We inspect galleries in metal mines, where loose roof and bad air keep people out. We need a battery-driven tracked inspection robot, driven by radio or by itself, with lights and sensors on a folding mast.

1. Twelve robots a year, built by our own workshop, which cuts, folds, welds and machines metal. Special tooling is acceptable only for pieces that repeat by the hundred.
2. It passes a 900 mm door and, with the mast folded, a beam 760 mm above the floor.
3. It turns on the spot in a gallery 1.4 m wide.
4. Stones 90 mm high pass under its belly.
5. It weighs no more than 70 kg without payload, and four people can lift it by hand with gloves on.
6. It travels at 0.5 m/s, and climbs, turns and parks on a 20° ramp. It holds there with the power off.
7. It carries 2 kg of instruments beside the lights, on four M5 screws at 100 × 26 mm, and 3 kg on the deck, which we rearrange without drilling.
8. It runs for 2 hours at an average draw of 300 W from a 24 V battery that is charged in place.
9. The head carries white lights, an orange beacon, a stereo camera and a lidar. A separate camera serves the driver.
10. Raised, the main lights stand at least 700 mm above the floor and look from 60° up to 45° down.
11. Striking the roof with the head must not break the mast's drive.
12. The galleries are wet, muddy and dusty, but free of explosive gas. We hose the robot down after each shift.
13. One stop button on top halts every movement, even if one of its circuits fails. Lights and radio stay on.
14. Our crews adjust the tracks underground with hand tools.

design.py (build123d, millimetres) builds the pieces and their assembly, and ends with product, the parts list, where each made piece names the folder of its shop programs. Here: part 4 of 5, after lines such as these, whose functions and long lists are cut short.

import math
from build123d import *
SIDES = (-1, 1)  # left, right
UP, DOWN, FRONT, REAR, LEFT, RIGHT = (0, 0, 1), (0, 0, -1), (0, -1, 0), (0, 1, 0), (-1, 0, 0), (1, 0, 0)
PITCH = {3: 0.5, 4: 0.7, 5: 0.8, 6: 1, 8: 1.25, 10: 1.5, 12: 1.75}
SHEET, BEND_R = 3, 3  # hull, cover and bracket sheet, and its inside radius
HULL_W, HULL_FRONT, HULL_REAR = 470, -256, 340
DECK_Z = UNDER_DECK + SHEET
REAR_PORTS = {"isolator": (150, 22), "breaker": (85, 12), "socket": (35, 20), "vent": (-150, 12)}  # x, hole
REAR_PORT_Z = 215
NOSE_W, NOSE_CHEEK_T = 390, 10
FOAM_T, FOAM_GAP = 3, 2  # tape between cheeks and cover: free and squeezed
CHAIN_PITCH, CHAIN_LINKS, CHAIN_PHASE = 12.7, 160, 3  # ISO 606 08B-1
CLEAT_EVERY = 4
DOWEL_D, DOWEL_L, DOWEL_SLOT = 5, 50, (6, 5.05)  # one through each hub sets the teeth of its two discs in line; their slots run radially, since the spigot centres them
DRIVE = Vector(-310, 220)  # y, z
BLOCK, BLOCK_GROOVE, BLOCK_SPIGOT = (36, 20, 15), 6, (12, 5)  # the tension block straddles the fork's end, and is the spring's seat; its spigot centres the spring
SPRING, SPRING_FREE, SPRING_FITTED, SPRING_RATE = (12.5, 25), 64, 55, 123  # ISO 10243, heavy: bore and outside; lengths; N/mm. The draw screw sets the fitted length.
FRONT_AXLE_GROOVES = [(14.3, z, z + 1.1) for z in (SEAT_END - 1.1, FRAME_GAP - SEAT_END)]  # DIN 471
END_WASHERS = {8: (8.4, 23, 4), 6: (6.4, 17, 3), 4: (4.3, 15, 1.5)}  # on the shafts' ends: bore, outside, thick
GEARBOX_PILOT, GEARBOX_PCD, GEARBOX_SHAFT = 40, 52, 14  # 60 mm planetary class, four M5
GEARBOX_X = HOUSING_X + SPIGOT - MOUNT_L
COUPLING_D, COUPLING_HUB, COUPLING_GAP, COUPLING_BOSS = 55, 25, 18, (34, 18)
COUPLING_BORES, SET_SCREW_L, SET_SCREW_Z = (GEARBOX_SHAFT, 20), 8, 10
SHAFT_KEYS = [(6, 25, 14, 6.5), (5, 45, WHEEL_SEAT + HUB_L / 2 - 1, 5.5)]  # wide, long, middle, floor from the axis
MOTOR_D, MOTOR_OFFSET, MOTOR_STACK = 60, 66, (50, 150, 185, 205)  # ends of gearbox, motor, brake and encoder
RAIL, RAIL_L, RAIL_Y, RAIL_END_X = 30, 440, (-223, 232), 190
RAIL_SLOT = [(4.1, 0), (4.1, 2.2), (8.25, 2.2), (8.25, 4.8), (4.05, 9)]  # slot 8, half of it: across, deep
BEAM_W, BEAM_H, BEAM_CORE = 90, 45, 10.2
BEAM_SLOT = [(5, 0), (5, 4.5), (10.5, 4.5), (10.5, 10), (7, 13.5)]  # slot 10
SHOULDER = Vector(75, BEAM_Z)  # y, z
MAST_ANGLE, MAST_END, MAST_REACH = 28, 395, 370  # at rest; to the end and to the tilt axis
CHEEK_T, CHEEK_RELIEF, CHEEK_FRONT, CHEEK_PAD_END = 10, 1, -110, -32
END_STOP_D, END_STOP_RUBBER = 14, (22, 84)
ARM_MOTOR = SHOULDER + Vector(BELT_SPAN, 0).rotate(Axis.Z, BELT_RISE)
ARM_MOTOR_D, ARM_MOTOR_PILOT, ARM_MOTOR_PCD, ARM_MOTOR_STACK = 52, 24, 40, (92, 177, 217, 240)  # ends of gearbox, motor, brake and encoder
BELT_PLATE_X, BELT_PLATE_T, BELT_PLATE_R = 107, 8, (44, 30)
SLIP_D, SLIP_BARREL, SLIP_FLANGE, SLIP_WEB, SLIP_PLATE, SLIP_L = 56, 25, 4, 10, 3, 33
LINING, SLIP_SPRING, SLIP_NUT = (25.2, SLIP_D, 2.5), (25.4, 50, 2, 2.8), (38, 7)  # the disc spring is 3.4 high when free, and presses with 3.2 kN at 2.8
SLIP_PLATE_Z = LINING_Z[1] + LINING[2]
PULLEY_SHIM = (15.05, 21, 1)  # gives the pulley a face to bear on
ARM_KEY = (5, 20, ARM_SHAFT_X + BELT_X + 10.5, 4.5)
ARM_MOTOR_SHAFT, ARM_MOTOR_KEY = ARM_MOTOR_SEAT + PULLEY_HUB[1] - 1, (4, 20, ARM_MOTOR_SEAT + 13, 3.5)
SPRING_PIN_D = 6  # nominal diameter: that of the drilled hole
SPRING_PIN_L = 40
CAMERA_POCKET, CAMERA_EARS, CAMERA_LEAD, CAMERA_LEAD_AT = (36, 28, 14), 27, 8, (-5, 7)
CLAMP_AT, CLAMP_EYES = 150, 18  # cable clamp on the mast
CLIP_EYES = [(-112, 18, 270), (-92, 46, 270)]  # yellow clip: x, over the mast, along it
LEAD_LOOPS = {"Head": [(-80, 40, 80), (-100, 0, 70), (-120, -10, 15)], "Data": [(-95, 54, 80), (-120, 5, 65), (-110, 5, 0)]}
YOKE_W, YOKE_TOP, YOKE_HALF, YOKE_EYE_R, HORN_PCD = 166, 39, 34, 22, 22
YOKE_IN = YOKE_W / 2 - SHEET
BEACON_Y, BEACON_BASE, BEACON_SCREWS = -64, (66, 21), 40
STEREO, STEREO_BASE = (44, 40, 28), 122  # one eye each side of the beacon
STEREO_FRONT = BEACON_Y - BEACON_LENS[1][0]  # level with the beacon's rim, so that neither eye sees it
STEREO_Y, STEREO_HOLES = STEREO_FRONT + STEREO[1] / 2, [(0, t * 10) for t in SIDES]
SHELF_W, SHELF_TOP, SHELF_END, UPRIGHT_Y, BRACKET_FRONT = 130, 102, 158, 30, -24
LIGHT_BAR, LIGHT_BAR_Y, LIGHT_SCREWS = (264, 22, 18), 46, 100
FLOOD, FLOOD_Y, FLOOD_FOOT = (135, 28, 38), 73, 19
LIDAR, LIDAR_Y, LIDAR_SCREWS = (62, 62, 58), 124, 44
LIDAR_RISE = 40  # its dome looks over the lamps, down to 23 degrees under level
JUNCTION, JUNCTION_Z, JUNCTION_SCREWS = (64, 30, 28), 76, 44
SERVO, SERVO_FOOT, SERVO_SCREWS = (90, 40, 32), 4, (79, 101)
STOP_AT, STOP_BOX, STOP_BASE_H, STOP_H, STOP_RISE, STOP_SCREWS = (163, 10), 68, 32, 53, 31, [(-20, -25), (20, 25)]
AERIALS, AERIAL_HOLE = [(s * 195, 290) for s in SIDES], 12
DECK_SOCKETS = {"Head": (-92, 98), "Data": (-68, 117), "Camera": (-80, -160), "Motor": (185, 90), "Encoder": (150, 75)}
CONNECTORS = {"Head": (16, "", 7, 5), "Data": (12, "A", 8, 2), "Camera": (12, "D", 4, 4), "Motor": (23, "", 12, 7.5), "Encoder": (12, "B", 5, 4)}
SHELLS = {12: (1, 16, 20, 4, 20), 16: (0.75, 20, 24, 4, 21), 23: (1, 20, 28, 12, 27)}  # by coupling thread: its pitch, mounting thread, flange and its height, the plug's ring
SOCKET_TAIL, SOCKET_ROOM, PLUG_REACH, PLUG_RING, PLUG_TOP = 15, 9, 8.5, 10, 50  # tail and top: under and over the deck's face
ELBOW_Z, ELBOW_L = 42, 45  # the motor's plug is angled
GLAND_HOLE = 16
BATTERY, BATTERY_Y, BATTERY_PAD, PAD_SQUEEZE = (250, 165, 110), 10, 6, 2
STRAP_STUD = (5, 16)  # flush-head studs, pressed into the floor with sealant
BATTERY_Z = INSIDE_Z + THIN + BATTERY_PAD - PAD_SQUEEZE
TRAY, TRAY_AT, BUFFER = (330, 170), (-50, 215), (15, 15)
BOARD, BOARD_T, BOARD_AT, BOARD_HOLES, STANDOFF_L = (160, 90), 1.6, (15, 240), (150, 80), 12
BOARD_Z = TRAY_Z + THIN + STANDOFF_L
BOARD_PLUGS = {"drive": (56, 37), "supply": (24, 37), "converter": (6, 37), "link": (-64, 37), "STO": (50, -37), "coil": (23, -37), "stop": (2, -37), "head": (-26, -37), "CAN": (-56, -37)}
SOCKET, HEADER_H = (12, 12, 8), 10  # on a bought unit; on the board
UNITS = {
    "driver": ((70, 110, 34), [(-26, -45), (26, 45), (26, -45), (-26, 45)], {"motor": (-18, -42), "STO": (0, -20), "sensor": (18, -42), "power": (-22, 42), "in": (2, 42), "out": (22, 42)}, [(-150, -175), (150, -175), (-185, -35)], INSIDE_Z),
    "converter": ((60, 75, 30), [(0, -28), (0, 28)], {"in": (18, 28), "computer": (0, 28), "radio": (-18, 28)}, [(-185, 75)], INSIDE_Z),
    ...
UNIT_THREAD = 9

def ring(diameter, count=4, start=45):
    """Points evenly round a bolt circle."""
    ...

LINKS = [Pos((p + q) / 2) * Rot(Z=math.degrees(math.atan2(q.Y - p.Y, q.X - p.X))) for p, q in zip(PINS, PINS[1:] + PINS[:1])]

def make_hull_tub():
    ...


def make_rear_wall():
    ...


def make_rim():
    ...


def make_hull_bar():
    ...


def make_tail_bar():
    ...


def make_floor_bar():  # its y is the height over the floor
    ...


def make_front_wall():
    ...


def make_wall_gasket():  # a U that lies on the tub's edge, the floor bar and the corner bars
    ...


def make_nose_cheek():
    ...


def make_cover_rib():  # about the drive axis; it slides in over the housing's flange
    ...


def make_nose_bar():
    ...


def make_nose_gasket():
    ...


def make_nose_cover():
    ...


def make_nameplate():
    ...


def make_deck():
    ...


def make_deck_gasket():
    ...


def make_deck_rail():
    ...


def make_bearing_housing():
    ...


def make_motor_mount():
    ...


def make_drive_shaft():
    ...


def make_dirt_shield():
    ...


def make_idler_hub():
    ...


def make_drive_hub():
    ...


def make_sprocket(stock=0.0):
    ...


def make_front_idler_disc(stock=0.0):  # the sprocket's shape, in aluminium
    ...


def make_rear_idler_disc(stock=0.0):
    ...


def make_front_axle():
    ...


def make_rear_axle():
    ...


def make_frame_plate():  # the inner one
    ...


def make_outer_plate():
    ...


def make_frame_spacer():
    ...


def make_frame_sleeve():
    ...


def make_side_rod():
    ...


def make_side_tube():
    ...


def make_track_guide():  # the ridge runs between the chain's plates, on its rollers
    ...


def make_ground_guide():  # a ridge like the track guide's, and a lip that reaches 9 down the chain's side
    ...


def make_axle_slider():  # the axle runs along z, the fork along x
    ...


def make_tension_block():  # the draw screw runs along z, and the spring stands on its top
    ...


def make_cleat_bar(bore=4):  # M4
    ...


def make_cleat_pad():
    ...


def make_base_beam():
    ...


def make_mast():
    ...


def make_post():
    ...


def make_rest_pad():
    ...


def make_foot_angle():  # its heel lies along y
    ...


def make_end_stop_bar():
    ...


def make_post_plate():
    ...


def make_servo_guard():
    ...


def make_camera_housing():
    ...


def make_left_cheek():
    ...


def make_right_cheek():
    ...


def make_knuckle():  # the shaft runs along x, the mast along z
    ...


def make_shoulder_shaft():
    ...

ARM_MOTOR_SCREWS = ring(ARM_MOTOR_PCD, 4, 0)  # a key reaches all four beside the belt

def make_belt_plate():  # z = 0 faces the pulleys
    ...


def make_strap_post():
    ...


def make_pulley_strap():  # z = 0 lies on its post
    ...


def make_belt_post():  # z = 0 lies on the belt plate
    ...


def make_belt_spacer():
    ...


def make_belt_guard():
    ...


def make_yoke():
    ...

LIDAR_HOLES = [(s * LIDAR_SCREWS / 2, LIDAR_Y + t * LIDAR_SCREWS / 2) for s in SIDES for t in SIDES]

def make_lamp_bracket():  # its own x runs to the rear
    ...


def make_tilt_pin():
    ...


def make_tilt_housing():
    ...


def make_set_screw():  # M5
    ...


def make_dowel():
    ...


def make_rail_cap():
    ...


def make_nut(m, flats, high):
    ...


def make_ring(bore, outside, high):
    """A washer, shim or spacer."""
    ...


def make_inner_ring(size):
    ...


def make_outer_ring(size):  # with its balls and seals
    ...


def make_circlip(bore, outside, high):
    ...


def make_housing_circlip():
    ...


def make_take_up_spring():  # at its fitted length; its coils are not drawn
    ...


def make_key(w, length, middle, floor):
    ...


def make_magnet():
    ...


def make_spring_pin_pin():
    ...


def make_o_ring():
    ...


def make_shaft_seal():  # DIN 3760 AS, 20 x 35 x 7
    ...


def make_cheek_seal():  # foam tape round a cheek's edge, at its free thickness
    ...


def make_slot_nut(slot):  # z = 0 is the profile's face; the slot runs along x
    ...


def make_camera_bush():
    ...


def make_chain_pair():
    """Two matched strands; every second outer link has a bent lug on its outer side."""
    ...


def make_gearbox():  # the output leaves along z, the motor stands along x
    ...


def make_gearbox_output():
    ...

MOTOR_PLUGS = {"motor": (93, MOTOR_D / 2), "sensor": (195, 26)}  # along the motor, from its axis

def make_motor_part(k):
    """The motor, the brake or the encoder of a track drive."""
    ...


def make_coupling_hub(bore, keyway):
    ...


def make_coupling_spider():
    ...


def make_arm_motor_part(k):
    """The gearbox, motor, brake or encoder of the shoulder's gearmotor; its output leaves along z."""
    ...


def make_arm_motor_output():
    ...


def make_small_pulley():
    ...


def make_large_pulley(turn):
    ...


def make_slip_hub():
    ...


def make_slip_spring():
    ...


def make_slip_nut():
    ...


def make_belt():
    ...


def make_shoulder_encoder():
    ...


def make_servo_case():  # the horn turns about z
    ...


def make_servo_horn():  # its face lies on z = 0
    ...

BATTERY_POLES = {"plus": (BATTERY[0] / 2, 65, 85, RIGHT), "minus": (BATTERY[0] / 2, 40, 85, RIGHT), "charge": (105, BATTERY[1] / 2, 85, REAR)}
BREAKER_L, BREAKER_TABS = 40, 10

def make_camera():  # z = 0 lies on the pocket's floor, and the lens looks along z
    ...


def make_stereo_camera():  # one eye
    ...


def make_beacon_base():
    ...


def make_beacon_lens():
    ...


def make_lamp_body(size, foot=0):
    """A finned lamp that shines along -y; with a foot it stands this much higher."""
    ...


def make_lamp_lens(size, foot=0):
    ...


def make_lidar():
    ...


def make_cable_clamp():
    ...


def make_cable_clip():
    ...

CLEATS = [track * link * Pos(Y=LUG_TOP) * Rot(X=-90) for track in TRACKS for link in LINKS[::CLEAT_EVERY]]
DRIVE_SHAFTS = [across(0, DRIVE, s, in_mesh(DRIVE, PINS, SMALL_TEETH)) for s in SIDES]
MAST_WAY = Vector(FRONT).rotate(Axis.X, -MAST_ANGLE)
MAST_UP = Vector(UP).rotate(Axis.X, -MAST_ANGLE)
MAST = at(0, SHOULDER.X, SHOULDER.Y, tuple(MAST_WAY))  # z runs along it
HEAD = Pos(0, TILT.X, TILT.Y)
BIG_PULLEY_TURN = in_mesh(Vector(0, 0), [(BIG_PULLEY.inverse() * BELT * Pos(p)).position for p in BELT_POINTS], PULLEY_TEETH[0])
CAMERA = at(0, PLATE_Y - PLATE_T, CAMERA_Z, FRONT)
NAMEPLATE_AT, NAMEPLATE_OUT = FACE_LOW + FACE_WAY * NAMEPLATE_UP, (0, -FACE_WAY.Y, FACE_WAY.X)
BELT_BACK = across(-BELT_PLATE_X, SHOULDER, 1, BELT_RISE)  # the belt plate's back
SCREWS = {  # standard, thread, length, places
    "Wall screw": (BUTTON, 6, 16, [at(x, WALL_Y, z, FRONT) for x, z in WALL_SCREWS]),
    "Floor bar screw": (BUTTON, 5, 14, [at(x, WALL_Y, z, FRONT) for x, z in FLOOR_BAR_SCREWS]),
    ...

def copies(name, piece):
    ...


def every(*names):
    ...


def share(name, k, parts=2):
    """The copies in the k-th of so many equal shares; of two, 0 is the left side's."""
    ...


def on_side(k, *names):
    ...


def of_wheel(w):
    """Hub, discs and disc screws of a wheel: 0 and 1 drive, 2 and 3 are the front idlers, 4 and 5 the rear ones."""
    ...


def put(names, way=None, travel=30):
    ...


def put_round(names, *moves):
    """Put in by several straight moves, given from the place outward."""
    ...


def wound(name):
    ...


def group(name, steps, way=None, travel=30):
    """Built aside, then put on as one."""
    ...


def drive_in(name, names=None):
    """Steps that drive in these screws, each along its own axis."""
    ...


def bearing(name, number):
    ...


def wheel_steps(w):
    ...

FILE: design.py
def drive_steps(k):
    out, inward, n = (SIDES[k], 0, 0), (-SIDES[k], 0, 0), k + 1
    key_way = DRIVE_SHAFTS[k].x_axis.direction
    motor = [put(on_side(k, "Gearbox", "Track motor", "Track brake", "Track encoder", "Gearbox output")), put(f"Motor mount-{n}", out, 40), *drive_in("Gearbox screw", share("Gearbox screw", k)),
             put(f"Coupling motor hub-{n}", out, 75), put(f"Set screw-{2 * n - 1}", -key_way, 30)]
    shaft = [put(f"Drive shaft-{n}"), put(bearing("Drive", 2 * n), out, 85), put(bearing("Drive", 2 * n - 1), inward, 45), put(f"Coupling key-{n}", key_way, 10)]
    return [put(f"Bearing housing-{n}"), *group(f"drive shaft {n}", shaft, inward, 155),
            put(f"Housing circlip-{n}", inward, 30), put(f"Shaft seal-{n}", out, 75), put(f"Housing O-ring-{n}", out, 140),
            put(f"Coupling shaft hub-{n}", inward, 30), put(f"Set screw-{2 * n}", -key_way, 20), put(f"Coupling spider-{n}", inward, 20), put(f"Nose cheek-{n}", out, 140),
            *group(f"gearmotor {n}", motor, inward, 70), *drive_in("Flange screw", share("Flange screw", k))]


def idler_steps(w, axle):
    out, inward, n = (SIDES[w % 2], 0, 0), (-SIDES[w % 2], 0, 0), 2 * (w - 2) + 1
    return [*wheel_steps(w), put(bearing("Idler", n), inward, 15), put(axle, out, 90), put(bearing("Idler", n + 1), out, 40), put(f"Axle circlip-{n}", inward, 30), put(f"Axle circlip-{n + 1}", out, 30)]


def guide_steps(k, guides, spacers):
    return [put(guides[0]), put(spacers, (SIDES[k], 0, 0)), put(guides[1], (SIDES[k], 0, 0))]


def cleat_steps(c):
    way = CLEATS[c - 1].z_axis.direction
    return [*group(f"cleat {c}", [put(f"Cleat bar-{c}"), put(f"Cleat pad-{c}", way, 10)], way, 10),
            *[put_round(screw, way * -14, (30 * s, 0, 0)) for screw, s in zip(share("Cleat screw", c - 1, len(CLEATS)), (1, -1))]]


def track_steps(k):
    """One track is built on a fixture that holds its three wheels. The draw screws go in between two cleats."""
    out, inward, n = (SIDES[k], 0, 0), (-SIDES[k], 0, 0), k + 1
    spacers, sliders = share("Frame spacer", k), share("Axle slider", k)
    cleats = [int(bar.rpartition("-")[2]) for bar in share("Cleat bar", k)]
    steps = [*group(f"drive wheel {n}", wheel_steps(k)), *group(f"front idler {n}", idler_steps(2 + k, f"Front axle-{n}"), out, 100), *group(f"rear idler {n}", idler_steps(4 + k, f"Rear axle-{n}"), out, 110),
             wound(f"Chain pair-{n}"), *[step for c in cleats for step in cleat_steps(c)]]
    for name, each, up in (("upper", (share("Track guide", k), spacers[:2]), 1), ("lower", (share("Ground guide", k), spacers[2:]), -1)):
        steps += [{"group": f"{name} guides {n}", "steps": guide_steps(k, *each)}, put_round(f"@{name} guides {n}", (0, 0, -12 * up), (110 * SIDES[k], 0, 0))]
    return [*steps, *group(f"inner plate {n}", [put(f"Frame plate-{n}"), put(sliders[0], REAR, 80)], inward), put(share("Frame sleeve", k), out, 100),
            *group(f"outer plate {n}", [put(f"Outer plate-{n}"), put(sliders[1], REAR, 50)], out), *[step for name in ("Inner frame screw", "Outer frame screw") for step in drive_in(name, share(name, k))],
            *[put_round(block, (0, BLOCK_GROOVE + 2, 0), Vector(way) * 30) for block, way in zip(share("Tension block", k), (inward, out))],
            *[put_round(spring, (0, BLOCK_SPIGOT[1] + 2, 0), Vector(way) * 30) for spring, way in zip(share("Take-up spring", k), (inward, out))],
            *[put(washer, way) for washer, way in zip(share("Spring washer", k), (inward, out))], *drive_in("Draw screw", share("Draw screw", k))]


def side_steps(k):
    out, n = (SIDES[k], 0, 0), k + 1
    return [put(f"Dirt shield-{n}", out, 70), put(f"Wheel key-{n}", DRIVE_SHAFTS[k].x_axis.direction, 10), *group(f"track {n}", track_steps(k), out, 100),
            *drive_in("Frame mount screw", share("Frame mount screw", k)), put(share("Tail screw", k), out, 110), put(f"Wheel washer-{n}", out, 40), *drive_in("Wheel screw", share("Wheel screw", k)),
            put(share("Side rod", k), out), put(f"Side tube-{n}", out), *drive_in("Side tube screw", share("Side tube screw", k))]


SLIP_PULLEY = ("Large pulley", "Slip hub", "Slip lining", "Slip plate", "Slip spring", "Slip nut")

def assembly_order():
    bars, drivers, rail_nuts, beam_nuts, mast_nuts, angles = (every(name) for name in ("Hull bar", "Motor driver", "Rail nut", "Beam nut", "Mast nut", "Foot angle"))
    hull = [put("Hull tub-1"), put("Rear wall-1", REAR, 10), put(bars[:2], FRONT, 20), put("Floor bar-1", FRONT, 20), put(bars[2:4] + share("Tail bar", 0), LEFT), put(bars[4:] + share("Tail bar", 1), RIGHT),
            put("Rim-1", UP, 20), put(every("Strap stud"), DOWN, 20)]
    nose = [*group("front wall", [put("Front wall-1"), put(every("Nose bar"), FRONT)]),
            *[step for k in (0, 1) for step in group(f"track drive {k + 1}", drive_steps(k), FRONT, 190)], *drive_in("Cheek screw"),
            put("Nose gasket-1", DOWN, 10), put("Nose gasket-2", UP, 10), put(every("Cheek seal"), FRONT, 120), put("Wall gasket-1", REAR, 170)]
    cover = [put("Nose cover-1"), put("Cover rib-1", LEFT), put("Cover rib-2", RIGHT)]
    tray = [put("Electronics tray-1"), put(every("Computer", "Radio", "Inertial unit", "Standoff"), UP), *drive_in("Tray screw"), put("Controller board-1", UP, 50), *drive_in("Standoff screw")]
    cheeks = [[put(cheek), put(bearing("Shoulder", k + 1), way, 15), put(angles[2 + k], way), *drive_in("Cheek foot screw", share("Cheek foot screw", k))] for k, (cheek, way) in enumerate((("Left cheek-1", RIGHT), ("Right cheek-1", LEFT)))]
    mast = [put("Mast-1"), put("Knuckle-1", -MAST_WAY), *drive_in("Knuckle screw"), put("Shoulder shaft-1", LEFT, 110), put("Knuckle pin-1", MAST_UP, 50), put("Encoder magnet-1", RIGHT, 10),
            put("Shoulder shim-1", LEFT, 110), put("Shoulder shim-2", RIGHT), *group("left cheek", cheeks[0], LEFT, 110), *group("right cheek", cheeks[1], RIGHT),
            *group("end stop", [put("End stop bar-1"), put("End stop rubber-1", RIGHT, 90)], UP), *drive_in("End stop screw"), put("Shoulder encoder-1", RIGHT), *drive_in("Encoder screw"),
            put(every("Belt spacer"), LEFT), *group("belt post", [put("Belt post-1"), *drive_in("Jack screw"), put("Jack nut-1", BELT_BACK.x_axis.direction)], LEFT),
            *group("belt plate", [put("Belt plate-1"), put(bearing("Shoulder", 3), LEFT, 10)], LEFT, 40), *drive_in("Belt plate screw"), put("Pulley shim-1", LEFT), put("Pulley key-1", MAST_UP, 10),
            put(every("Shoulder gearbox", "Shoulder motor", "Shoulder brake", "Shoulder motor encoder", "Shoulder motor output"), RIGHT, 210),
            *drive_in("Shoulder motor screw"),  # left loose until the jack screw has tensioned the belt; a key reaches them beside the pulley
            *group("pulleys", [put(every(*SLIP_PULLEY)), put("Small pulley-1", LEFT, 45), wound("Belt-1")], LEFT), put(every("Large pulley washer", "Small pulley washer"), LEFT),
            *drive_in("Large pulley screw"), *drive_in("Small pulley screw"), put("Strap post-1", LEFT, 40),
            *group("pulley strap", [put("Pulley strap-1"), put(bearing("Pulley", 1), RIGHT, 10)], LEFT, 12), *drive_in("Pulley strap screw"), put("Belt guard-1", LEFT, 50), *drive_in("Guard screw"),
            put(mast_nuts[1:], MAST_WAY, 270), put(mast_nuts[0], MAST_WAY, 120), put("Tilt pin-1", LEFT, 100), put("Cable clamp-1", LEFT), *drive_in("Clamp screw")]
    post_nuts, socket_nuts = every("Post nut"), every("Socket nut")
    post = [put("Post-1"), put(post_nuts[:2] + post_nuts[4:], DOWN, 40), put(post_nuts[2:4], UP), put("Rest pad-1", MAST_UP, 10)]
    deck = [put("Deck-1"), put(every(*[name + " socket" for name in DECK_SOCKETS], "Aerial"), UP), put(every("Deck socket nut", "Aerial nut") + socket_nuts[1:], DOWN, 15),
            put(every("Stop box base", "Stop box lid", "Stop switch", "Stop button"), UP), *drive_in("Stop box screw"), put("Gland-1", DOWN, 12),
            put(every("Deck rail"), UP), put(rail_nuts[0::2], LEFT, 210), put(rail_nuts[1::2], RIGHT, 210), *drive_in("Rail screw"), put("Rail cap-1", LEFT), put("Rail cap-2", RIGHT), *drive_in("Rail cap screw"),
            put("Base beam-1", UP), put(beam_nuts[2:4], FRONT, 170), put(beam_nuts[:2], FRONT, 40), put(beam_nuts[4:6], REAR, 40), put(beam_nuts[6:], FRONT, 90), put(angles[:2], UP), *drive_in("Beam foot screw"),
            *drive_in("Angle foot screw", share("Angle foot screw", 0)), *group("post", post, UP), put(angles[4:], UP), *drive_in("Post foot screw"),
            *group("mast", mast, UP, 60), *drive_in("Beam screw"), *drive_in("Angle foot screw", share("Angle foot screw", 1))]
    camera = [put("Camera housing-1"), put("Camera bush-1", LEFT), put("Driving camera-1", REAR), *drive_in("Camera screw"), put("Post plate-1", REAR), *drive_in("Camera housing screw"), put("Servo guard-1", FRONT), *drive_in("Servo guard screw")]
    head = [put("Lamp bracket-1"), put("Junction box-1", REAR, 140), *drive_in("Junction screw"), put(every("Light bar", "Light bar lens"), UP), put(every("Flood light", "Flood light lens"), UP), *drive_in("Shelf screw"),
            put(every("Lidar spacer"), UP), put("Lidar-1", UP), *drive_in("Lidar screw"), put("Yoke-1", DOWN), *drive_in("Bracket screw"), put(every("Bracket nut"), UP, 10),
            put(every("Stereo camera"), UP), *drive_in("Stereo camera screw"), put(every("Beacon base", "Beacon lens"), UP, 140), *drive_in("Beacon screw")]
    plugs = [f"{name} plug-1" for name in DECK_SOCKETS]
    return [*group("hull", hull), *group("nose", nose, FRONT, 170), *drive_in("Wall screw"), *drive_in("Floor bar screw"),
            *group("nose cover", cover, FRONT, 120), *drive_in("Cover screw"), *drive_in("Nose screw"), *drive_in("Belly screw"), put("Nameplate-1", NAMEPLATE_OUT, 10),
            put_round("Isolator-1", (0, -70, 0), (0, 0, 100)), put_round("Breaker-1", (0, -70, 0), (0, 0, 100)), put(every("Isolator nut", "Breaker nut"), REAR, 35), put(every("Charge socket", "Vent"), REAR), put_round([socket_nuts[0], "Vent nut-1"], (0, -50, 0), (0, 0, 100)),
            put_round([*drivers[::2], *every("Converter", "Rubber mount")], (0, 0, 2), (20, 0, 0), (0, 0, 170)), put_round([drivers[1], *every("Contactor", "Distribution block")], (0, 0, 2), (-20, 0, 0), (0, 0, 170)),
            put(every("Main fuse", "Charge fuse", "Battery cradle"), UP, 170), *drive_in("Floor screw"), {"group": "tray", "steps": tray}, put_round("@tray", (0, 0, 20), (20, -10, 0), (0, 0, 150)), *drive_in("Mount screw"), put("Battery pad-1", UP, 170), put("Battery-1", UP, 170), put(every("Battery strap"), UP, 170), put(every("Strap nut"), UP, 10),
            *side_steps(0), *side_steps(1), put("Deck gasket-1", UP, 50), *group("deck", deck, UP, 50),
            *group("post plate", camera, FRONT), *drive_in("Post screw"), *drive_in("Plate foot screw"),
            put(every("Tilt servo", "Servo horn"), RIGHT), *drive_in("Servo screw"), *group("tilt housing", [put("Tilt housing-1"), put(bearing("Tilt", 1), RIGHT, 10)], LEFT, 20),
            *group("head", head, UP, 70), *drive_in("Yoke screw"), put("Cable clip-1", LEFT), put([name for name in plugs if name != "Camera plug-1"], UP, 12), put_round("Camera plug-1", (0, 0, 12), (-90, 0, 0)), *[step for screw in every("Deck screw") for step in drive_in("Deck screw", [screw])]]


# ================================================================ cables
def cable(d, colour, corners, bend=None):
    """A cable along straight lines with round corners. A corner lies on the hull, or is (body, point); bend is the radius above the deck."""
    corners = [(c[0], Vector(c[1])) if isinstance(c, tuple) and isinstance(c[0], str) else ("hull", Vector(c)) for c in corners]
    points = [p for _, p in corners]
    legs = [b - a for a, b in zip(points, points[1:])]
    room = [leg.length if k in (0, len(legs) - 1) else leg.length / 2 for k, leg in enumerate(legs)]
    through = [(*corners[0], legs[0])]
    for k, (body, p) in enumerate(corners[1:-1]):
        a, b = legs[k].normalized(), legs[k + 1].normalized()
        run = min((bend if bend and p.Z > DECK_Z else 3.5 * d) * math.tan(math.radians(a.get_angle(b) / 2)), room[k], room[k + 1])
        through += [(body, p - a * run, a), (body, p + b * run, b)]
    through.append((*corners[-1], legs[-1]))
    kept = [t for t, following in zip(through, through[1:]) if (t[1] - following[1]).length > 1] + through[-1:]
    return {"d": d, "finish": colour + " rubber", "through": [[body, [round(v, 2) for v in p], [round(v, 3) for v in way.normalized()]] for body, p, way in kept]}


def socket(unit, name, k=0):
    size, _, sockets, places, z = UNITS[unit]
    return Vector(*places[k], z + size[2] + SOCKET[2]) + sockets[name]


def plug(name):
    return Vector(*BOARD_AT, BOARD_Z + BOARD_T) + BOARD_PLUGS[name]


def down_to(end, z, *via):
    """Corners that run level at z, by the given points, and drop to the end."""
    return [*[Vector(x, y, z) for x, y in via], Vector(end.X, end.Y, z), end]


def arch(start, end, z, *via):
    return [start, *down_to(end, z, (start.X, start.Y), *via)]


def on_mast(*points):
    return [("mast", (MAST * Pos(p)).position) for p in points]


def on_head(*points):
    return [("head", (HEAD * Pos(p)).position) for p in points]


def harness():
    poles = {name: Vector(x, y + BATTERY_Y, z + BATTERY_Z) + Vector(way) * SOCKET[2] for name, (x, y, z, way) in BATTERY_POLES.items()}
    studs = [Vector(REAR_PORTS["isolator"][0] + s * 12, HULL_REAR - SHEET - 48, REAR_PORT_Z) for s in SIDES]
    charger = Vector(REAR_PORTS["socket"][0], HULL_REAR - 22, REAR_PORT_Z)
    tabs = [Vector(REAR_PORTS["breaker"][0] + s * BREAKER_TABS / 2, HULL_REAR - SHEET - BREAKER_L, REAR_PORT_Z) for s in SIDES]
    tails, tops = ({name: Vector(x, y, DECK_Z + z) for name, (x, y) in DECK_SOCKETS.items()} for z in (-SOCKET_TAIL, PLUG_TOP))
    cables = [
        cable(8, "red", [poles["plus"], *down_to(socket("fuse", "in"), poles["plus"].Z, (170, poles["plus"].Y))]),
        cable(8, "black", [poles["minus"], *down_to(socket("block", "minus"), poles["minus"].Z)]),
        cable(8, "red", [studs[1], *down_to(socket("fuse", "out"), REAR_PORT_Z, (studs[1].X, 250))]),
        cable(8, "red", [studs[0], (studs[0].X, 220, REAR_PORT_Z), *down_to(socket("contactor", "in"), 218, (190, 130))]),
        cable(8, "red", arch(socket("contactor", "out"), socket("block", "plus"), 205)),
        cable(8, "black", arch(socket("block", "left"), socket("driver", "power", 0), 245, (140, -60), (-120, -85))),
        cable(8, "black", arch(socket("block", "right"), socket("driver", "power", 1), 229)),
        cable(6, "black", arch(socket("block", "shoulder"), socket("driver", "power", 2), 249)),
        cable(6, "black", [poles["charge"], poles["charge"] + (0, 22), *down_to(socket("charge", "in"), poles["charge"].Z)]),
        cable(6, "black", [charger, charger - (0, 25), (100, 228, 200), *down_to(socket("charge", "out"), 200)]),
        cable(8, "red", [studs[0], (studs[0].X, 262, REAR_PORT_Z), (tabs[1].X, 262, REAR_PORT_Z), tabs[1]]),
        cable(3, "red", [tabs[0], tabs[0] - (0, 17), plug("supply") + (0, 0, 40), plug("supply")]),
        cable(3, "black", arch(socket("block", "board"), plug("supply") + (5, 0), 190, (205, 230))),
        cable(5, "black", arch(plug("converter"), socket("converter", "in"), 205)),
        cable(5, "black", arch(socket("converter", "computer"), socket("computer", "power"), 210)),
        cable(4, "black", arch(socket("converter", "radio"), socket("radio", "power"), 215, (-170, 135))),
        cable(4, "black", arch(plug("coil") - (4, 0), socket("contactor", "coil"), 256, (34, 243), (118, 243), (200, 150))),
        cable(3, "black", arch(plug("coil") + (4, 0), socket("contactor", "mirror"), 256, (42, 235), (110, 235), (165, 100), (182, 20))),
        cable(4, "red", arch(socket("block", "drive"), plug("drive"), 185, (120, 110), (120, 255))),
        *[cable(3, "yellow", arch(plug("STO") + (dx, 0), socket("driver", "STO", k), 256, *via)) for k, dx, via in ((0, 0, [(-100, -85)]), (1, 7.5, [(110, -85)]), (2, -7.5, []))],
        cable(4, "violet", arch(plug("CAN"), socket("driver", "in", 1), 236)),
        cable(4, "violet", arch(socket("driver", "out", 1), socket("driver", "in", 0), 178, (120, -105), (-100, -105))),
        cable(4, "violet", arch(socket("driver", "out", 0), socket("driver", "in", 2), 190, (-150, -90))),
        cable(4, "blue", arch(plug("link"), socket("computer", "link"), 202)),
        cable(4, "blue", arch(socket("radio", "data"), socket("computer", "radio"), 213)),
        cable(4, "blue", arch(socket("inertial", "data"), socket("computer", "inertial"), 202)),
        # Each lead from the deck lies in a service loop, so that the deck can be lifted by 250 and unplugged.
        cable(7, "black", arch(tails["Head"], plug("head") + (0, 0, HEADER_H), 238, (tails["Head"].X, -40), (plug("head").X, -40))),
        cable(7, "black", arch(tails["Data"], socket("computer", "head"), 228, (tails["Data"].X, 290), (socket("computer", "head").X, 290))),
        cable(5, "black", arch(tails["Camera"], socket("computer", "camera"), 230, (-190, tails["Camera"].Y), (-190, -100), (-135, -60))),
        cable(7, "black", arch(tails["Motor"], socket("driver", "motor", 2), 237, (140, 40), (140, -105))),
        cable(5, "black", arch(tails["Encoder"], socket("driver", "sensor", 2), 244, (110, 135), (socket("driver", "sensor", 2).X, 135))),
        cable(5, "yellow", arch(Vector(*STOP_AT, DECK_Z + 18), plug("stop"), 235, (205, STOP_AT[1]), (205, 250), (plug("stop").X, 250))),
        *[cable(3, "black", arch(Vector(x, y, DECK_Z - 10), socket("radio", name), 252, (x, 122), (socket("radio", name).X, 122))) for name, (x, y) in zip(("left", "right"), AERIALS)],
    ]
    for k, s in enumerate(SIDES):
        for (name, (along_motor, radius)), d in zip(MOTOR_PLUGS.items(), (8, 6)):
            start, end = Vector(s * (GEARBOX_X - MOTOR_OFFSET + radius + SOCKET[2]), DRIVE.X + along_motor, DRIVE.Y), socket("driver", name, k)
            cables.append(cable(d, "black", [start, *([] if name == "motor" else [(end.X, start.Y, DRIVE.Y)]), *down_to(end, DRIVE.Y)]))
    motor_end, encoder_end = Vector(ARM_MOTOR_STACK[-1] - BELT_PLATE_X, ARM_MOTOR.X, ARM_MOTOR.Y), Vector(BEAM_W / 2 + CHEEK_T + 16, SHOULDER.X, SHOULDER.Y)
    elbow = Vector(*DECK_SOCKETS["Motor"], DECK_Z + ELBOW_Z) + (0, ELBOW_L)
    lead = (CAMERA * Pos(-9, *CAMERA_LEAD_AT)).position
    cables += [
        cable(7, "black", [motor_end, (elbow.X, motor_end.Y, motor_end.Z), elbow + (0, 10), elbow]),
        cable(5, "black", [encoder_end, encoder_end + (30, 0), tops["Encoder"] + (0, 0, 30), tops["Encoder"]]),
        cable(5, "black", [lead, (-70, lead.Y, lead.Z), (-76, -200, 385), tops["Camera"] + (0, 0, 25), tops["Camera"]]),
    ]
    box_x, box_y = JUNCTION[0] / 2, UPRIGHT_Y + SHEET / 2 + JUNCTION[1]
    for (name, slack), eye, s in zip(LEAD_LOOPS.items(), CLIP_EYES, SIDES):
        x, n = -BEAM_W / 2 - 7, s * CLAMP_EYES / 2
        loop_corners = on_mast((eye[0], eye[1], eye[2] + 22), (eye[0], eye[1], eye[2] - 22), (x, n, CLAMP_AT + 32), (x, n, CLAMP_AT - 28))
        cables.append(cable(7, "black", [*on_head((-box_x, *slack[0][1:]), *slack), *loop_corners, (*DECK_SOCKETS[name], 405), tops[name]], 60))
    lidar_z, eye_y, low = SHELF_TOP + LIDAR_RISE + 13, STEREO_FRONT + STEREO[1], YOKE_TOP + 3
    leads = [[(85, LIGHT_BAR_Y, SHELF_TOP), (85, LIGHT_BAR_Y, 84), (box_x, LIGHT_BAR_Y, 84)],
             [(60, FLOOD_Y + FLOOD[1] / 2, 140), (60, 108, 140), (60, 108, 78), (20, 108, 78), (20, box_y, 78)],
             [(0, LIDAR_Y + LIDAR[1] / 2, lidar_z), (0, 176, lidar_z), (0, 176, 82), (0, box_y, 82)],
             *[[(s * 75, eye_y, low + 3), (s * 75, -30, low), (s * 75, 50, low), (s * 60, 50, 67), (s * box_x, 50, 67)] for s in SIDES],
             [(23, BEACON_Y + 24, low + 2), (34, -35, low), (69, -35, low), (69, 39, low), (69, 39, 74), (box_x, 39, 74)]]
    cables += [cable(4, "black", on_head(*lead)) for lead in leads]
    servo_end = MAST_REACH - SERVO[0] + SERVO[1] / 2
    # The servo's lead crosses the tilt axis outside the yoke, so it only bends as the head tilts, and never winds round the servo.
    outboard, inboard = YOKE_W / 2 + 17, YOKE_IN - 10
    crossing = on_mast((outboard, -24, MAST_REACH + 4), (outboard, 0, servo_end - 35), (inboard, 0, servo_end - 35), (inboard, 0, servo_end))
    return cables + [cable(4, "black", [*on_head((box_x, 57, 75), (outboard, 57, 75)), *crossing], 22)]


# ================================================================ what the pieces are
def female(m, points, z0, z1, pitch=None):
    return [{"male": False, "d": m, "pitch": pitch or PITCH[m], "from": [x, y, z0], "to": [x, y, z1]} for x, y in points]


def male(m, z0, z1, pitch=1.5):
    return [{"male": True, "d": m, "pitch": pitch, "from": [0, 0, z0], "to": [0, 0, z1]}]


def bought(what, material, finish, grams, threads=None, **more):
    return {"bought": what, "material": material, "finish": finish, "grams": grams, **({"threads": threads} if threads else {}), **more}


def bought_unit(unit, what, finish, grams):
    return bought(what, "aluminium", finish, grams, female(4, UNITS[unit][1], 0, UNIT_THREAD))


def panel_nut(m, high):
    return bought(f"locknut M{m} x 1.5", "brass", "nickel", m // 2, female(m, AXIS, 0, high, 1.5))


def connector(name):
    d, code, poles, amps = CONNECTORS[name]
    pitch, mount, _, face, _ = SHELLS[d]
    kind = f"M{d} {code}".strip() + f", {poles} pins, {amps} A, IP67"
    return {"socket": bought(f"circular connector {kind}, panel socket, M{mount} x 1.5 mounting", "brass", "nickel", round(d * d / 9), male(mount, 0, -SOCKET_TAIL) + female(d, AXIS, face, face - SOCKET_ROOM, pitch)),
            "plug": bought(f"circular cable plug {kind}, " + ("angled" if name == "Motor" else "straight"), "PA6", "black plastic", round(d * d / 8), male(d, face - PLUG_REACH, face, pitch))}


AXIS = [(0, 0)]
ALU_SHEET, ALU, PROFILE = "aluminium 5052-H32", "aluminium 6061-T6", "aluminium 6063-T6"
SILVER, CLEAR_ANODISED, BLACK_ANODISED = "#b4b8b2 paint", "aluminium", "#26282a anodised"
MADE = {name: (material, finish) for material, finish, names in [
    (ALU_SHEET, SILVER, ["Hull tub", "Rear wall", "Front wall", "Nose cover", "Rim", "Cover rib"]),
    (ALU, SILVER, ["Hull bar", "Nose bar", "Floor bar", "Tail bar"]),
    (ALU_SHEET, CLEAR_ANODISED, ["Deck", "Nameplate", "Frame plate", "Outer plate", "Post plate", "Yoke", "Lamp bracket", "Battery cradle", "Battery strap", "Electronics tray"]),
    (ALU_SHEET, "#55585a paint", ["Servo guard"]),
    (ALU, CLEAR_ANODISED, ["Nose cheek", "Bearing housing", "Motor mount", "Frame spacer", "Left cheek", "Right cheek", "Knuckle", "Camera housing", "Tilt housing", "Belt post", "End stop bar",
                           "Dirt shield", "Tension block", "Strap post", "Pulley strap"]),
    (ALU, BLACK_ANODISED, ["Drive hub", "Idler hub", "Belt plate"]),
    ("aluminium 7075-T6", BLACK_ANODISED, ["Front idler disc", "Rear idler disc"]),
    (PROFILE, CLEAR_ANODISED, ["Deck rail", "Base beam", "Mast", "Post", "Frame sleeve", "Side rod", "Side tube", "Belt spacer", "Foot angle"]),
    ("stainless steel 420", "stainless steel", ["Drive shaft"]),  # its seal track is hardened
    ("steel C45", "zinc steel", ["Sprocket"]),
    ("stainless steel 303", "stainless steel", ["Front axle", "Rear axle", "Tilt pin", "Shoulder shaft"]),  # not magnetic, so the encoder's magnet keeps its field
    (ALU, "#303234 paint", ["Cleat bar"]),
    ("rubber NR", "#5a5854 rubber", ["Cleat pad"]),
    ("rubber EPDM", "black rubber", ["Deck gasket", "Nose gasket", "Wall gasket", "Rest pad"]),
    ("foam", "black foam", ["Battery pad"]),
    ("HDPE", "black plastic", ["Track guide", "Ground guide"]),
    ("acetal (POM)", "black plastic", ["Axle slider"]),
    ("PA12", "black plastic", ["Belt guard"]),
    ("FR4", "green plastic", ["Controller board"]),
] for name in names}

TRACK_GEARMOTOR = "brushless servo motor 24 V 300 W 3000 rpm with 40:1 right-angle gear head 60 mm, 30 N m, spring brake 1.5 N m, encoder 1024 lines"
ARM_GEARMOTOR = "brushless gear motor 24 V 40 W 3000 rpm, 225:1 planetary gear head 52 mm rated 30 N m and 900 N radial, spring brake 0.3 N m, encoder"
LIMITER = "friction torque limiter 20 to 50 N m, set to 42, bore 15, keyway, with timing pulley 5MGT, 48 teeth, 25 mm belt"
TILT_SERVO = "sealed servo actuator 24 V 20 W, 5 N m, 10 N m peak, spring brake, CAN, absolute encoder"
COUPLING = "jaw coupling size 24, steel hubs, 60 N m, keyed bores 14 and 20"
STOP_STATION = "emergency stop station 68 x 68, 2 NC, M16 entry in its floor"
BEACON, LED_BAR, LED_FLOOD = "amber LED beacon 24 V 5 W", "LED light bar 24 V 18 W, 264 mm", "LED flood light 24 V 18 W, 135 mm"
LAMP_THREADS = female(4, [(s * LIGHT_SCREWS / 2, 0) for s in SIDES], 0, UNIT_THREAD)
THROUGH_THE_HULL = [name + " screw" for name in ("Wall", "Nose", "Belly", "Cover", "Deck", "Rail", "Flange", "Stop box", "Floor", "Mount")]  # sealing screws; their O-rings are not drawn
# Screws and plain nuts are A2-70 and go in with medium-strength thread locker. All ball bearings are sealed on both sides (2RS).
BOUGHT = {
    **{name: {"bought": f"{standard} M{m}x{length}" + " with O-ring under its head" * (name in THROUGH_THE_HULL), "finish": "stainless steel"} for name, (standard, m, length, _) in SCREWS.items()},
    **{f"{name} bearing {race} ring": {"bought": "BEARING " + size} for name, size in (("Drive", "6004"), ("Idler", "6002"), ("Shoulder", "6903"), ("Pulley", "6804"), ("Tilt", "6001")) for race in ("inner", "outer")},
    "Rail nut": bought("T-slot nut, slot 8, M6", "mild steel", "zinc steel", 8, female(6, AXIS, -1, -7.5)),
    **dict.fromkeys(("Beam nut", "Mast nut", "Post nut"), bought("T-slot nut, slot 10, M6", "mild steel", "zinc steel", 13, female(6, AXIS, -3.3, -12))),
    "Take-up spring": bought(f"die spring ISO 10243 {SPRING[1]} x {SPRING_FREE}, heavy (red), {SPRING_RATE} N/mm, free length {SPRING_FREE}, fitted {SPRING_FITTED}", "spring steel", "red paint", 90),
    "Strap stud": {"bought": "STUD M{}x{}".format(*STRAP_STUD), "finish": "stainless steel"},
    **{name: {"bought": f"ISO4032 M{m}", "finish": "stainless steel"} for name, m in (("Strap nut", 5), ("Jack nut", 6), ("Bracket nut", 4))},
    "Disc dowel": {"bought": f"ISO2338 {DOWEL_D}x{DOWEL_L}", "finish": "stainless steel"},
    "Rail cap": bought(f"end cap for {RAIL} x {RAIL} profile", "aluminium", "aluminium", 13),
    "End stop rubber": bought(f"rubber sleeve {END_STOP_D} x {END_STOP_RUBBER[0]}, 70 Shore A", "rubber EPDM", "black rubber", 22),
    "Lidar spacer": bought(f"round spacer 4.3 x 8 x {LIDAR_RISE}", "aluminium", BLACK_ANODISED, 4),
    "Knuckle pin": bought(f"slotted spring pin ISO 8752 {SPRING_PIN_D} x {SPRING_PIN_L}, heavy duty, 26.04 kN", "spring steel", "blackened steel", 5.3),
    "Encoder magnet": {"bought": "MAGNET 6x3"},
    "Housing O-ring": {"bought": "ORING 51x2", "material": "rubber NBR"},
    "Cheek seal": bought(f"closed-cell EPDM foam tape {NOSE_CHEEK_T} x {FOAM_T}, self-adhesive", "foam", "black foam", 2),
    "Shaft seal": bought("radial shaft seal DIN 3760 AS 20 x 35 x 7", "rubber NBR", "black rubber", 9),
    "Housing circlip": bought("internal circlip DIN 472 42 x 1.75", "spring steel", "blackened steel", 5, flexible=True),
    "Axle circlip": bought("external circlip DIN 471 15 x 1", "spring steel", "blackened steel", 1, flexible=True),
    **{name: bought(f"parallel key DIN 6885 A {w} x {w} x {length}", "steel", "steel", round(w * w * length / 135)) for name, (w, length, *_) in zip(("Coupling key", "Wheel key", "Pulley key"), [*SHAFT_KEYS, ARM_KEY])},
    **dict.fromkeys(("Wheel washer", "Spring washer"), bought("thick washer DIN 6340 8.4 x 23 x 4", "steel", "blackened steel", 11)),
    "Large pulley washer": bought("thick washer DIN 6340 6.4 x 17 x 3", "steel", "blackened steel", 5),
    "Small pulley washer": bought("mudguard washer 4.3 x 15 x 1.5", "stainless steel", "stainless steel", 2),
    "Shoulder shim": bought("shim ring 17 x 21 x 1", "steel", "steel", 1),  # picked from 0.8 to 1.2 to take up the knuckle's width
    "Pulley shim": bought("shim ring DIN 988 15 x 21 x 1", "steel", "steel", 1),
    "Chain pair": bought(f"roller chain 08B-1, matched pair, {CHAIN_LINKS} pitches, a wide bent lug on every fourth", "steel", "grey steel", 3125),
    "Gearbox": bought(TRACK_GEARMOTOR, "aluminium", "aluminium", 1400, female(5, ring(GEARBOX_PCD), 0, -11)),
    "Gearbox output": bought(TRACK_GEARMOTOR, "steel", "steel", 120),
    "Track motor": bought(TRACK_GEARMOTOR, "steel", "black paint", 1350),
    "Track brake": bought(TRACK_GEARMOTOR, "steel", "zinc steel", 350),
    "Track encoder": bought(TRACK_GEARMOTOR, "PA6", "black plastic", 60),
    **{name: bought(COUPLING, "steel C45", "blackened steel", grams, [{"male": False, "d": 5, "pitch": PITCH[5], "from": [-COUPLING_BOSS[0] / 2, 0, SET_SCREW_Z], "to": [1 - bore / 2, 0, SET_SCREW_Z]}])
       for name, bore, grams in zip(("Coupling motor hub", "Coupling shaft hub"), COUPLING_BORES, (272, 240))},
    "Set screw": {"bought": f"ISO4026 M5x{SET_SCREW_L}"},
    "Coupling spider": bought(COUPLING, "TPU", "red plastic", 20),
    "Shoulder gearbox": bought(ARM_GEARMOTOR, "steel", "chrome", 850, female(4, ARM_MOTOR_SCREWS, 0, -10)),
    "Shoulder motor": bought(ARM_GEARMOTOR, "steel", "chrome", 420),
    "Shoulder brake": bought(ARM_GEARMOTOR, "steel", "chrome", 160),
    "Shoulder motor encoder": bought(ARM_GEARMOTOR, "aluminium", "aluminium", 40),
    "Shoulder motor output": bought(ARM_GEARMOTOR, "steel", "steel", 70, female(4, AXIS, ARM_MOTOR_SHAFT, ARM_MOTOR_SHAFT - 12)),
    "Large pulley": bought(LIMITER, "aluminium", "aluminium", 187),
    "Slip hub": bought(LIMITER, "steel", "blackened steel", 135, male(SLIP_BARREL, SLIP_L, SLIP_PLATE_Z + SLIP_PLATE)),
    "Slip lining": bought(LIMITER, "phenolic laminate", "brown plastic", 8),
    "Slip plate": bought(LIMITER, "steel", "blackened steel", 46),
    "Slip spring": bought(LIMITER, "spring steel", "blackened steel", 23),
    "Slip nut": bought(LIMITER, "steel", "blackened steel", 33, female(SLIP_BARREL, AXIS, 0, SLIP_NUT[1], 1.5)),
    "Small pulley": bought("timing pulley 5MGT, 18 teeth, 25 mm belt, boss 20 g6, bore 12, keyway", "steel", "blackened steel", 100),
    "Belt": bought("timing belt GT3 5MGT, 25 wide, endless, 400 long, 80 teeth", "rubber", "black rubber", 34, flexible=True),
    "Shoulder encoder": bought("on-axis magnetic absolute encoder 5 V, 14 bit, 36 mm", "aluminium", BLACK_ANODISED, 35),
    "Tilt servo": bought(TILT_SERVO, "aluminium", "#55585a paint", 380),
    "Servo horn": bought(TILT_SERVO, "aluminium", "aluminium", 15, female(3, ring(HORN_PCD), 0, -6.5)),
    "Driving camera": bought("sealed camera module 5 V 1 W, wide-angle lens", "aluminium", "black plastic", 20),
    "Stereo camera": bought("sealed camera 5 V 1 W, one of a synchronised stereo pair", "aluminium", "#8e8c90 paint", 70, female(4, STEREO_HOLES, 0, UNIT_THREAD)),
    "Lidar": bought("compact 3D lidar 12 V 7 W", "aluminium", "#3a3c3e paint", 250, female(4, [(x, y - LIDAR_Y) for x, y in LIDAR_HOLES], 0, UNIT_THREAD)),
    "Beacon base": bought(BEACON, "ABS", "#3a383c plastic", 60, female(4, [(s * BEACON_SCREWS / 2, 0) for s in SIDES], 0, UNIT_THREAD)),
    "Beacon lens": bought(BEACON, "PC", "#ff6a14 plastic", 45),
    "Light bar": bought(LED_BAR, "aluminium", "aluminium", 190, LAMP_THREADS),
    "Light bar lens": bought(LED_BAR, "PC", "white plastic", 10),
    "Flood light": bought(LED_FLOOD, "aluminium", "aluminium", 210, LAMP_THREADS),
    "Flood light lens": bought(LED_FLOOD, "PC", "white plastic", 11),
    "Junction box": bought("sealed junction box with data hub, two leads in and seven out", "PA6", "black plastic", 55, female(4, [(s * JUNCTION_SCREWS / 2, 0) for s in SIDES], 0, UNIT_THREAD)),
    "Camera bush": bought("rubber cable sleeve for a 5 mm lead in an 8 mm hole", "rubber EPDM", "black rubber", 1),
    "Cable clamp": bought("twin cable clamp 2 x 8 mm", "PA6", "black plastic", 6),
    "Cable clip": bought("twin cable spacer clip 2 x 8 mm", "PA6", "#ffb414 plastic", 4),
    "Stop box base": bought(STOP_STATION, "ABS", "black plastic", 70, female(4, STOP_SCREWS, 0, UNIT_THREAD) + female(GLAND_HOLE, AXIS, 0, 12, 1.5)),
    "Stop box lid": bought(STOP_STATION, "ABS", "#ffb414 plastic", 36),
    "Stop switch": bought(STOP_STATION, "PA6", "black plastic", 30),
    "Stop button": bought(STOP_STATION, "PA6", "red plastic", 14),
    "Aerial": bought("stub aerial 2.4 and 5 GHz, M12 stud", "ABS", "grey plastic", 22, male(AERIAL_HOLE, 0, -10)),
    "Gland": bought("cable gland M16 x 1.5, for 4 to 8 mm", "PA6", "black plastic", 7, male(GLAND_HOLE, 0, -10)),
    **{f"{name} {half}": entry for name in CONNECTORS for half, entry in connector(name).items()},
    "Isolator": bought("sealed battery isolator switch 48 V 100 A", "PA6", "red plastic", 130, male(22, 0, 16)),
    "Breaker": bought("sealed push-to-reset circuit breaker 32 V 6 A", "PA6", "black plastic", 15, male(12, 0, 12)),
    "Charge socket": bought("sealed charging socket 2 poles 30 V 15 A, with cap", "PA6", "black plastic", 25, male(20, 0, -22)),
    "Vent": bought("pressure vent M12 x 1.5", "PA6", "black plastic", 3, male(12, 0, -10)),
    "Aerial nut": panel_nut(12, 4), "Vent nut": panel_nut(12, 4), "Breaker nut": panel_nut(12, 4), "Deck socket nut": panel_nut(16, 5), "Socket nut": panel_nut(20, 5), "Isolator nut": panel_nut(22, 5),
    "Battery": bought("lithium-ion battery 24 V 30 Ah, 60 A, with protection board and thermistor", "ABS", "#24508c plastic", 5500),
    "Rubber mount": bought("rubber buffer 15 x 15, M4 inserts at both ends", "rubber NR", "black rubber", 7, female(4, AXIS, 0, 6.5) + female(4, AXIS, BUFFER[1], BUFFER[1] - 6.5)),
    "Standoff": bought(f"hexagon standoff M3 x {STANDOFF_L}", "brass", "brass", 2, female(3, AXIS, 0, STANDOFF_L)),
    "Motor driver": bought_unit("driver", "brushless servo driver 24 V, 20 A, 40 A peak, CAN, brake output, safe torque off (STO) input", BLACK_ANODISED, 270),
    "Converter": bought_unit("converter", "DC/DC converter 24 V to 12 V 8 A, fused outputs", "aluminium", 170),
    "Contactor": bought_unit("contactor", "DC contactor 100 A with mirror contact, coil 24 V 4 W", "black plastic", 220),
    "Distribution block": bought_unit("block", "two-pole distribution block 100 A, outputs fused 30, 30, 7.5 and 3 A", "grey plastic", 120),
    "Main fuse": bought_unit("fuse", "bolt-down fuse 60 A in its holder", "black plastic", 45),
    "Charge fuse": bought_unit("charge", "blade fuse 15 A in its holder", "black plastic", 20),
    "Computer": bought_unit("computer", "fanless computer 12 V 25 W", BLACK_ANODISED, 560),
    "Radio": bought_unit("radio", "two-aerial data radio 12 V 5 W", "aluminium", 80),
    "Inertial unit": bought_unit("inertial", "inertial measuring unit 5 V 0.5 W", "orange paint", 40),
}


def bodies():
    moving = {}
    for k, side in enumerate(("left", "right")):
        for w, name in ((k, "sprocket"), (2 + k, "front idler"), (4 + k, "rear idler")):
            hub, discs, bolts = of_wheel(w)
            moving[f"{side} {name}"] = [hub, f"Disc dowel-{w + 1}", *discs, *bolts, *(share("Idler bearing outer ring", w - 2, 4) if w > 1 else [])]
        moving[f"{side} sprocket"] += on_side(k, "Gearbox output", "Coupling motor hub", "Coupling spider", "Coupling shaft hub", "Set screw", "Drive shaft", "Coupling key", "Wheel key", "Drive bearing inner ring", "Dirt shield", "Wheel washer", "Wheel screw")
    return {"hull": ["Hull tub-1"], **moving,
            "mast": every("Mast", "Knuckle", "Knuckle screw", "Knuckle pin", "Shoulder shaft", "Pulley key", "Encoder magnet", "Shoulder shim", "Shoulder bearing inner ring", "Pulley shim", *SLIP_PULLEY, "Large pulley washer",
                          "Large pulley screw", "Mast nut", "Cable clamp", "Clamp screw", "Cable clip", "Tilt servo", "Servo screw", "Tilt pin", "Tilt bearing inner ring"),
            "shoulder pinion": every("Shoulder motor output", "Small pulley", "Small pulley washer", "Small pulley screw", "Pulley bearing inner ring"),
            "head": every("Yoke", "Yoke screw", "Servo horn", "Tilt housing", "Tilt bearing outer ring", "Lamp bracket", "Bracket screw", "Bracket nut", "Stereo camera", "Stereo camera screw", "Beacon base", "Beacon lens", "Beacon screw",
                          "Light bar", "Light bar lens", "Flood light", "Flood light lens", "Lidar", "Lidar spacer", "Lidar screw", "Shelf screw", "Junction box", "Junction screw"),
            "stop button": ["Stop button-1"]}

def joins():
    welded = {"Hull tub-1": every("Rear wall", "Rim", "Hull bar", "Floor bar", "Tail bar"), "Front wall-1": every("Nose bar"), "Nose cover-1": every("Cover rib")}  # TIG
    pairs = [(part, base, "weld") for base, parts in welded.items() for part in parts]
    pairs += [(pad, bar, "overmould") for pad, bar in zip(every("Cleat pad"), every("Cleat bar"))]
    pairs += [("Nameplate-1", "Nose cover-1", "glue"), ("Rest pad-1", "Post-1", "glue"), ("Battery pad-1", "Battery cradle-1", "glue"), ("Light bar lens-1", "Light bar-1", "glue"),
              ("Flood light lens-1", "Flood light-1", "glue"), ("Camera bush-1", "Camera housing-1", "press"), ("Encoder magnet-1", "Shoulder shaft-1", "glue"), ("Knuckle pin-1", "Knuckle-1", "press"), ("Knuckle pin-1", "Shoulder shaft-1", "press")]
    pairs += [(a, b, "glue") for a, b in zip(every("Nose gasket", "Cheek seal", "Wall gasket"), every("Nose bar", "Nose cheek", "Front wall"))]
    pairs += [(part, "Front wall-1", "glue") for part in every("Nose cheek")]  # flange sealant, which only seals: screws carry these joints
    pressed = {"Drive bearing inner ring": ["Drive shaft"], "Idler bearing outer ring": ["Idler hub"], "Shoulder bearing outer ring": ["Left cheek", "Right cheek", "Belt plate"], "Tilt bearing outer ring": ["Tilt housing"],
               "Pulley bearing outer ring": ["Pulley strap"], "Disc dowel": ["Drive hub", "Idler hub"], "Strap stud": ["Hull tub"], "Tilt pin": ["Mast"], "End stop rubber": ["End stop bar"]}
    for name, holders in pressed.items():
        pairs += [(copy, holder, "press") for k, holder in enumerate(every(*holders)) for copy in share(name, k, len(every(*holders)))]
    pairs += [(seal, housing, "press") for seal, housing in zip(every("Shaft seal"), every("Bearing housing"))]
    return [list(pair) for pair in pairs]


def hinge(name, on, moves, x, p, axis=RIGHT, **more):
    return {"name": name, "type": "hinge", "on": on, "moves": moves, "at": [x, p.X, p.Y], "axis": list(axis), **more}


def cleats_round(k, centre, radius):
    """The pads of one track that lie round this wheel."""
    return [pad for pad, place in zip(share("Cleat pad", k), LINKS[::CLEAT_EVERY]) if (place.position - centre).length < radius + 2]


if __name__ == "__main__":
    assembly = Compound(children=[
        *copies("Hull tub", make_hull_tub()),  # Hull tub
        *copies("Rear wall", make_rear_wall()),  # Rear wall
        *copies("Rim", make_rim()),  # Rim
        *copies("Hull bar", make_hull_bar()),  # Hull bar
        *copies("Tail bar", make_tail_bar()),  # Tail bar
        *copies("Floor bar", make_floor_bar()),  # Floor bar
        *copies("Front wall", make_front_wall()),  # Front wall
        *copies("Wall gasket", make_wall_gasket()),  # Wall gasket
        *copies("Nose bar", make_nose_bar()),  # Nose bar
        *copies("Nose gasket", make_nose_gasket()),  # Nose gasket
        *copies("Nose cheek", make_nose_cheek()),  # Nose cheek
        *copies("Cheek seal", make_cheek_seal()),  # Cheek seal
        *copies("Nose cover", make_nose_cover()),  # Nose cover
        *copies("Cover rib", make_cover_rib()),  # Cover rib
        *copies("Nameplate", make_nameplate()),  # Nameplate
        *copies("Deck gasket", make_deck_gasket()),  # Deck gasket
        *copies("Deck", make_deck()),  # Deck
        *copies("Deck rail", make_deck_rail()),  # Deck rail
        *copies("Rail nut", make_slot_nut(RAIL_SLOT)),  # Rail nut
        *copies("Rail cap", make_rail_cap()),  # Rail cap
        *copies("Bearing housing", make_bearing_housing()),  # Bearing housing
        *copies("Drive bearing outer ring", make_outer_ring("6004")),  # Drive bearing outer ring
        *copies("Drive bearing inner ring", make_inner_ring("6004")),  # Drive bearing inner ring
        *copies("Housing circlip", make_housing_circlip()),  # Housing circlip
        *copies("Shaft seal", make_shaft_seal()),  # Shaft seal
        *copies("Housing O-ring", make_o_ring()),  # Housing O-ring
        *copies("Motor mount", make_motor_mount()),  # Motor mount
        *copies("Gearbox", make_gearbox()),  # Gearbox
        *copies("Track motor", make_motor_part(0)),  # Track motor
        *copies("Track brake", make_motor_part(1)),  # Track brake
        *copies("Track encoder", make_motor_part(2)),  # Track encoder
        *copies("Gearbox output", make_gearbox_output()),  # Gearbox output
        *copies("Coupling motor hub", make_coupling_hub(COUPLING_BORES[0], (5, 9.3))),  # Coupling motor hub
        *copies("Coupling spider", make_coupling_spider()),  # Coupling spider
        *copies("Coupling shaft hub", make_coupling_hub(COUPLING_BORES[1], (6, 12.8))),  # Coupling shaft hub
        *copies("Set screw", make_set_screw()),  # Set screw
        *copies("Drive shaft", make_drive_shaft()),  # Drive shaft
        *copies("Coupling key", make_key(*SHAFT_KEYS[0])),  # Coupling key
        *copies("Wheel key", make_key(*SHAFT_KEYS[1])),  # Wheel key
        *copies("Dirt shield", make_dirt_shield()),  # Dirt shield
        *copies("Drive hub", make_drive_hub()),  # Drive hub
        *copies("Wheel washer", make_ring(*END_WASHERS[8])),  # Wheel washer
        *copies("Sprocket", make_sprocket()),  # Sprocket
        *copies("Front idler disc", make_front_idler_disc()),  # Front idler disc
        *copies("Rear idler disc", make_rear_idler_disc()),  # Rear idler disc
        *copies("Idler hub", make_idler_hub()),  # Idler hub
        *copies("Disc dowel", make_dowel()),  # Disc dowel
        *copies("Idler bearing outer ring", make_outer_ring("6002")),  # Idler bearing outer ring
        *copies("Idler bearing inner ring", make_inner_ring("6002")),  # Idler bearing inner ring
        *copies("Axle circlip", make_circlip(FRONT_AXLE_GROOVES[0][0], 18.7, 1)),  # Axle circlip
        *copies("Front axle", make_front_axle()),  # Front axle
        *copies("Rear axle", make_rear_axle()),  # Rear axle
        *copies("Frame plate", make_frame_plate()),  # Frame plate
        *copies("Outer plate", make_outer_plate()),  # Outer plate
        *copies("Frame spacer", make_frame_spacer()),  # Frame spacer
        *copies("Frame sleeve", make_frame_sleeve()),  # Frame sleeve
        *copies("Track guide", make_track_guide()),  # Track guide
        *copies("Ground guide", make_ground_guide()),  # Ground guide
        *copies("Axle slider", make_axle_slider()),  # Axle slider
        *copies("Tension block", make_tension_block()),  # Tension block
        *copies("Take-up spring", make_take_up_spring()),  # Take-up spring
        *copies("Spring washer", make_ring(*END_WASHERS[8])),  # Spring washer
        *copies("Side rod", make_side_rod()),  # Side rod
        *copies("Side tube", make_side_tube()),  # Side tube
        *copies("Chain pair", make_chain_pair()),  # Chain pair
        *copies("Cleat bar", make_cleat_bar()),  # Cleat bar
        *copies("Cleat pad", make_cleat_pad()),  # Cleat pad
        *copies("Base beam", make_base_beam()),  # Base beam
        *copies("Beam nut", make_slot_nut(BEAM_SLOT)),  # Beam nut
        *copies("Left cheek", make_left_cheek()),  # Left cheek
        *copies("Right cheek", make_right_cheek()),  # Right cheek
        *copies("Foot angle", make_foot_angle()),  # Foot angle
        *copies("End stop bar", make_end_stop_bar()),  # End stop bar
        *copies("End stop rubber", make_ring(END_STOP_D - 0.4, *END_STOP_RUBBER)),  # End stop rubber
        *copies("Shoulder bearing outer ring", make_outer_ring("6903")),  # Shoulder bearing outer ring
        *copies("Shoulder bearing inner ring", make_inner_ring("6903")),  # Shoulder bearing inner ring
        *copies("Shoulder shim", make_ring(17.05, 21, CHEEK_RELIEF)),  # Shoulder shim
        *copies("Knuckle", make_knuckle()),  # Knuckle
        *copies("Shoulder shaft", make_shoulder_shaft()),  # Shoulder shaft
        *copies("Pulley key", make_key(*ARM_KEY)),  # Pulley key
        *copies("Encoder magnet", make_magnet()),  # Encoder magnet
        *copies("Knuckle pin", make_spring_pin_pin()),  # Knuckle pin
        *copies("Mast", make_mast()),  # Mast
        *copies("Mast nut", make_slot_nut(BEAM_SLOT)),  # Mast nut
        *copies("Shoulder encoder", make_shoulder_encoder()),  # Shoulder encoder
        *copies("Belt spacer", make_belt_spacer()),  # Belt spacer
        *copies("Belt post", make_belt_post()),  # Belt post
        *copies("Jack nut", make_nut(6, 10, 5.2)),  # Jack nut
        *copies("Belt plate", make_belt_plate()),  # Belt plate
        *copies("Shoulder gearbox", make_arm_motor_part(0)),  # Shoulder gearbox
        *copies("Shoulder motor", make_arm_motor_part(1)),  # Shoulder motor
        *copies("Shoulder brake", make_arm_motor_part(2)),  # Shoulder brake
        *copies("Shoulder motor encoder", make_arm_motor_part(3)),  # Shoulder motor encoder
        *copies("Shoulder motor output", make_arm_motor_output()),  # Shoulder motor output
        *copies("Pulley shim", make_ring(*PULLEY_SHIM)),  # Pulley shim
        *copies("Large pulley", make_large_pulley(BIG_PULLEY_TURN)),  # Large pulley
        *copies("Slip hub", make_slip_hub()),  # Slip hub
        *copies("Slip lining", make_ring(*LINING)),  # Slip lining
        *copies("Slip plate", make_ring(*LINING[:2], SLIP_PLATE)),  # Slip plate
        *copies("Slip spring", make_slip_spring()),  # Slip spring
        *copies("Slip nut", make_slip_nut()),  # Slip nut
        *copies("Large pulley washer", make_ring(*END_WASHERS[6])),  # Large pulley washer
        *copies("Small pulley", make_small_pulley()),  # Small pulley
        *copies("Small pulley washer", make_ring(*END_WASHERS[4])),  # Small pulley washer
        *copies("Strap post", make_strap_post()),  # Strap post
        *copies("Pulley strap", make_pulley_strap()),  # Pulley strap
        *copies("Pulley bearing outer ring", make_outer_ring("6804")),  # Pulley bearing outer ring
        *copies("Pulley bearing inner ring", make_inner_ring("6804")),  # Pulley bearing inner ring
        *copies("Belt", make_belt()),  # Belt
        *copies("Belt guard", make_belt_guard()),  # Belt guard
        *copies("Post", make_post()),  # Post
        *copies("Post nut", make_slot_nut(BEAM_SLOT)),  # Post nut
        *copies("Rest pad", make_rest_pad()),  # Rest pad
        *copies("Post plate", make_post_plate()),  # Post plate
        *copies("Servo guard", make_servo_guard()),  # Servo guard
        *copies("Camera housing", make_camera_housing()),  # Camera housing
        *copies("Driving camera", make_camera()),  # Driving camera
        *copies("Camera bush", make_camera_bush()),  # Camera bush
        *copies("Cable clamp", make_cable_clamp()),  # Cable clamp
        *copies("Cable clip", make_cable_clip()),  # Cable clip
        *copies("Tilt servo", make_servo_case()),  # Tilt servo
        *copies("Servo horn", make_servo_horn()),  # Servo horn
        *copies("Tilt pin", make_tilt_pin()),  # Tilt pin
        *copies("Tilt bearing outer ring", make_outer_ring("6001")),  # Tilt bearing outer ring
        *copies("Tilt bearing inner ring", make_inner_ring("6001")),  # Tilt bearing inner ring
        *copies("Tilt housing", make_tilt_housing()),  # Tilt housing
        *copies("Yoke", make_yoke()),  # Yoke
        *copies("Lamp bracket", make_lamp_bracket()),  # Lamp bracket
        *copies("Bracket nut", make_nut(4, 7, 3.2)),  # Bracket nut
        *copies("Stereo camera", make_stereo_camera()),  # Stereo camera
        *copies("Beacon base", make_beacon_base()),  # Beacon base
        *copies("Beacon lens", make_beacon_lens()),  # Beacon lens
        *copies("Light bar", make_lamp_body(LIGHT_BAR)),  # Light bar
        *copies("Light bar lens", make_lamp_lens(LIGHT_BAR)),  # Light bar lens
        *copies("Flood light", make_lamp_body(FLOOD, FLOOD_FOOT)),  # Flood light
        *copies("Flood light lens", make_lamp_lens(FLOOD, FLOOD_FOOT)),  # Flood light lens
        *copies("Lidar", make_lidar()),  # Lidar
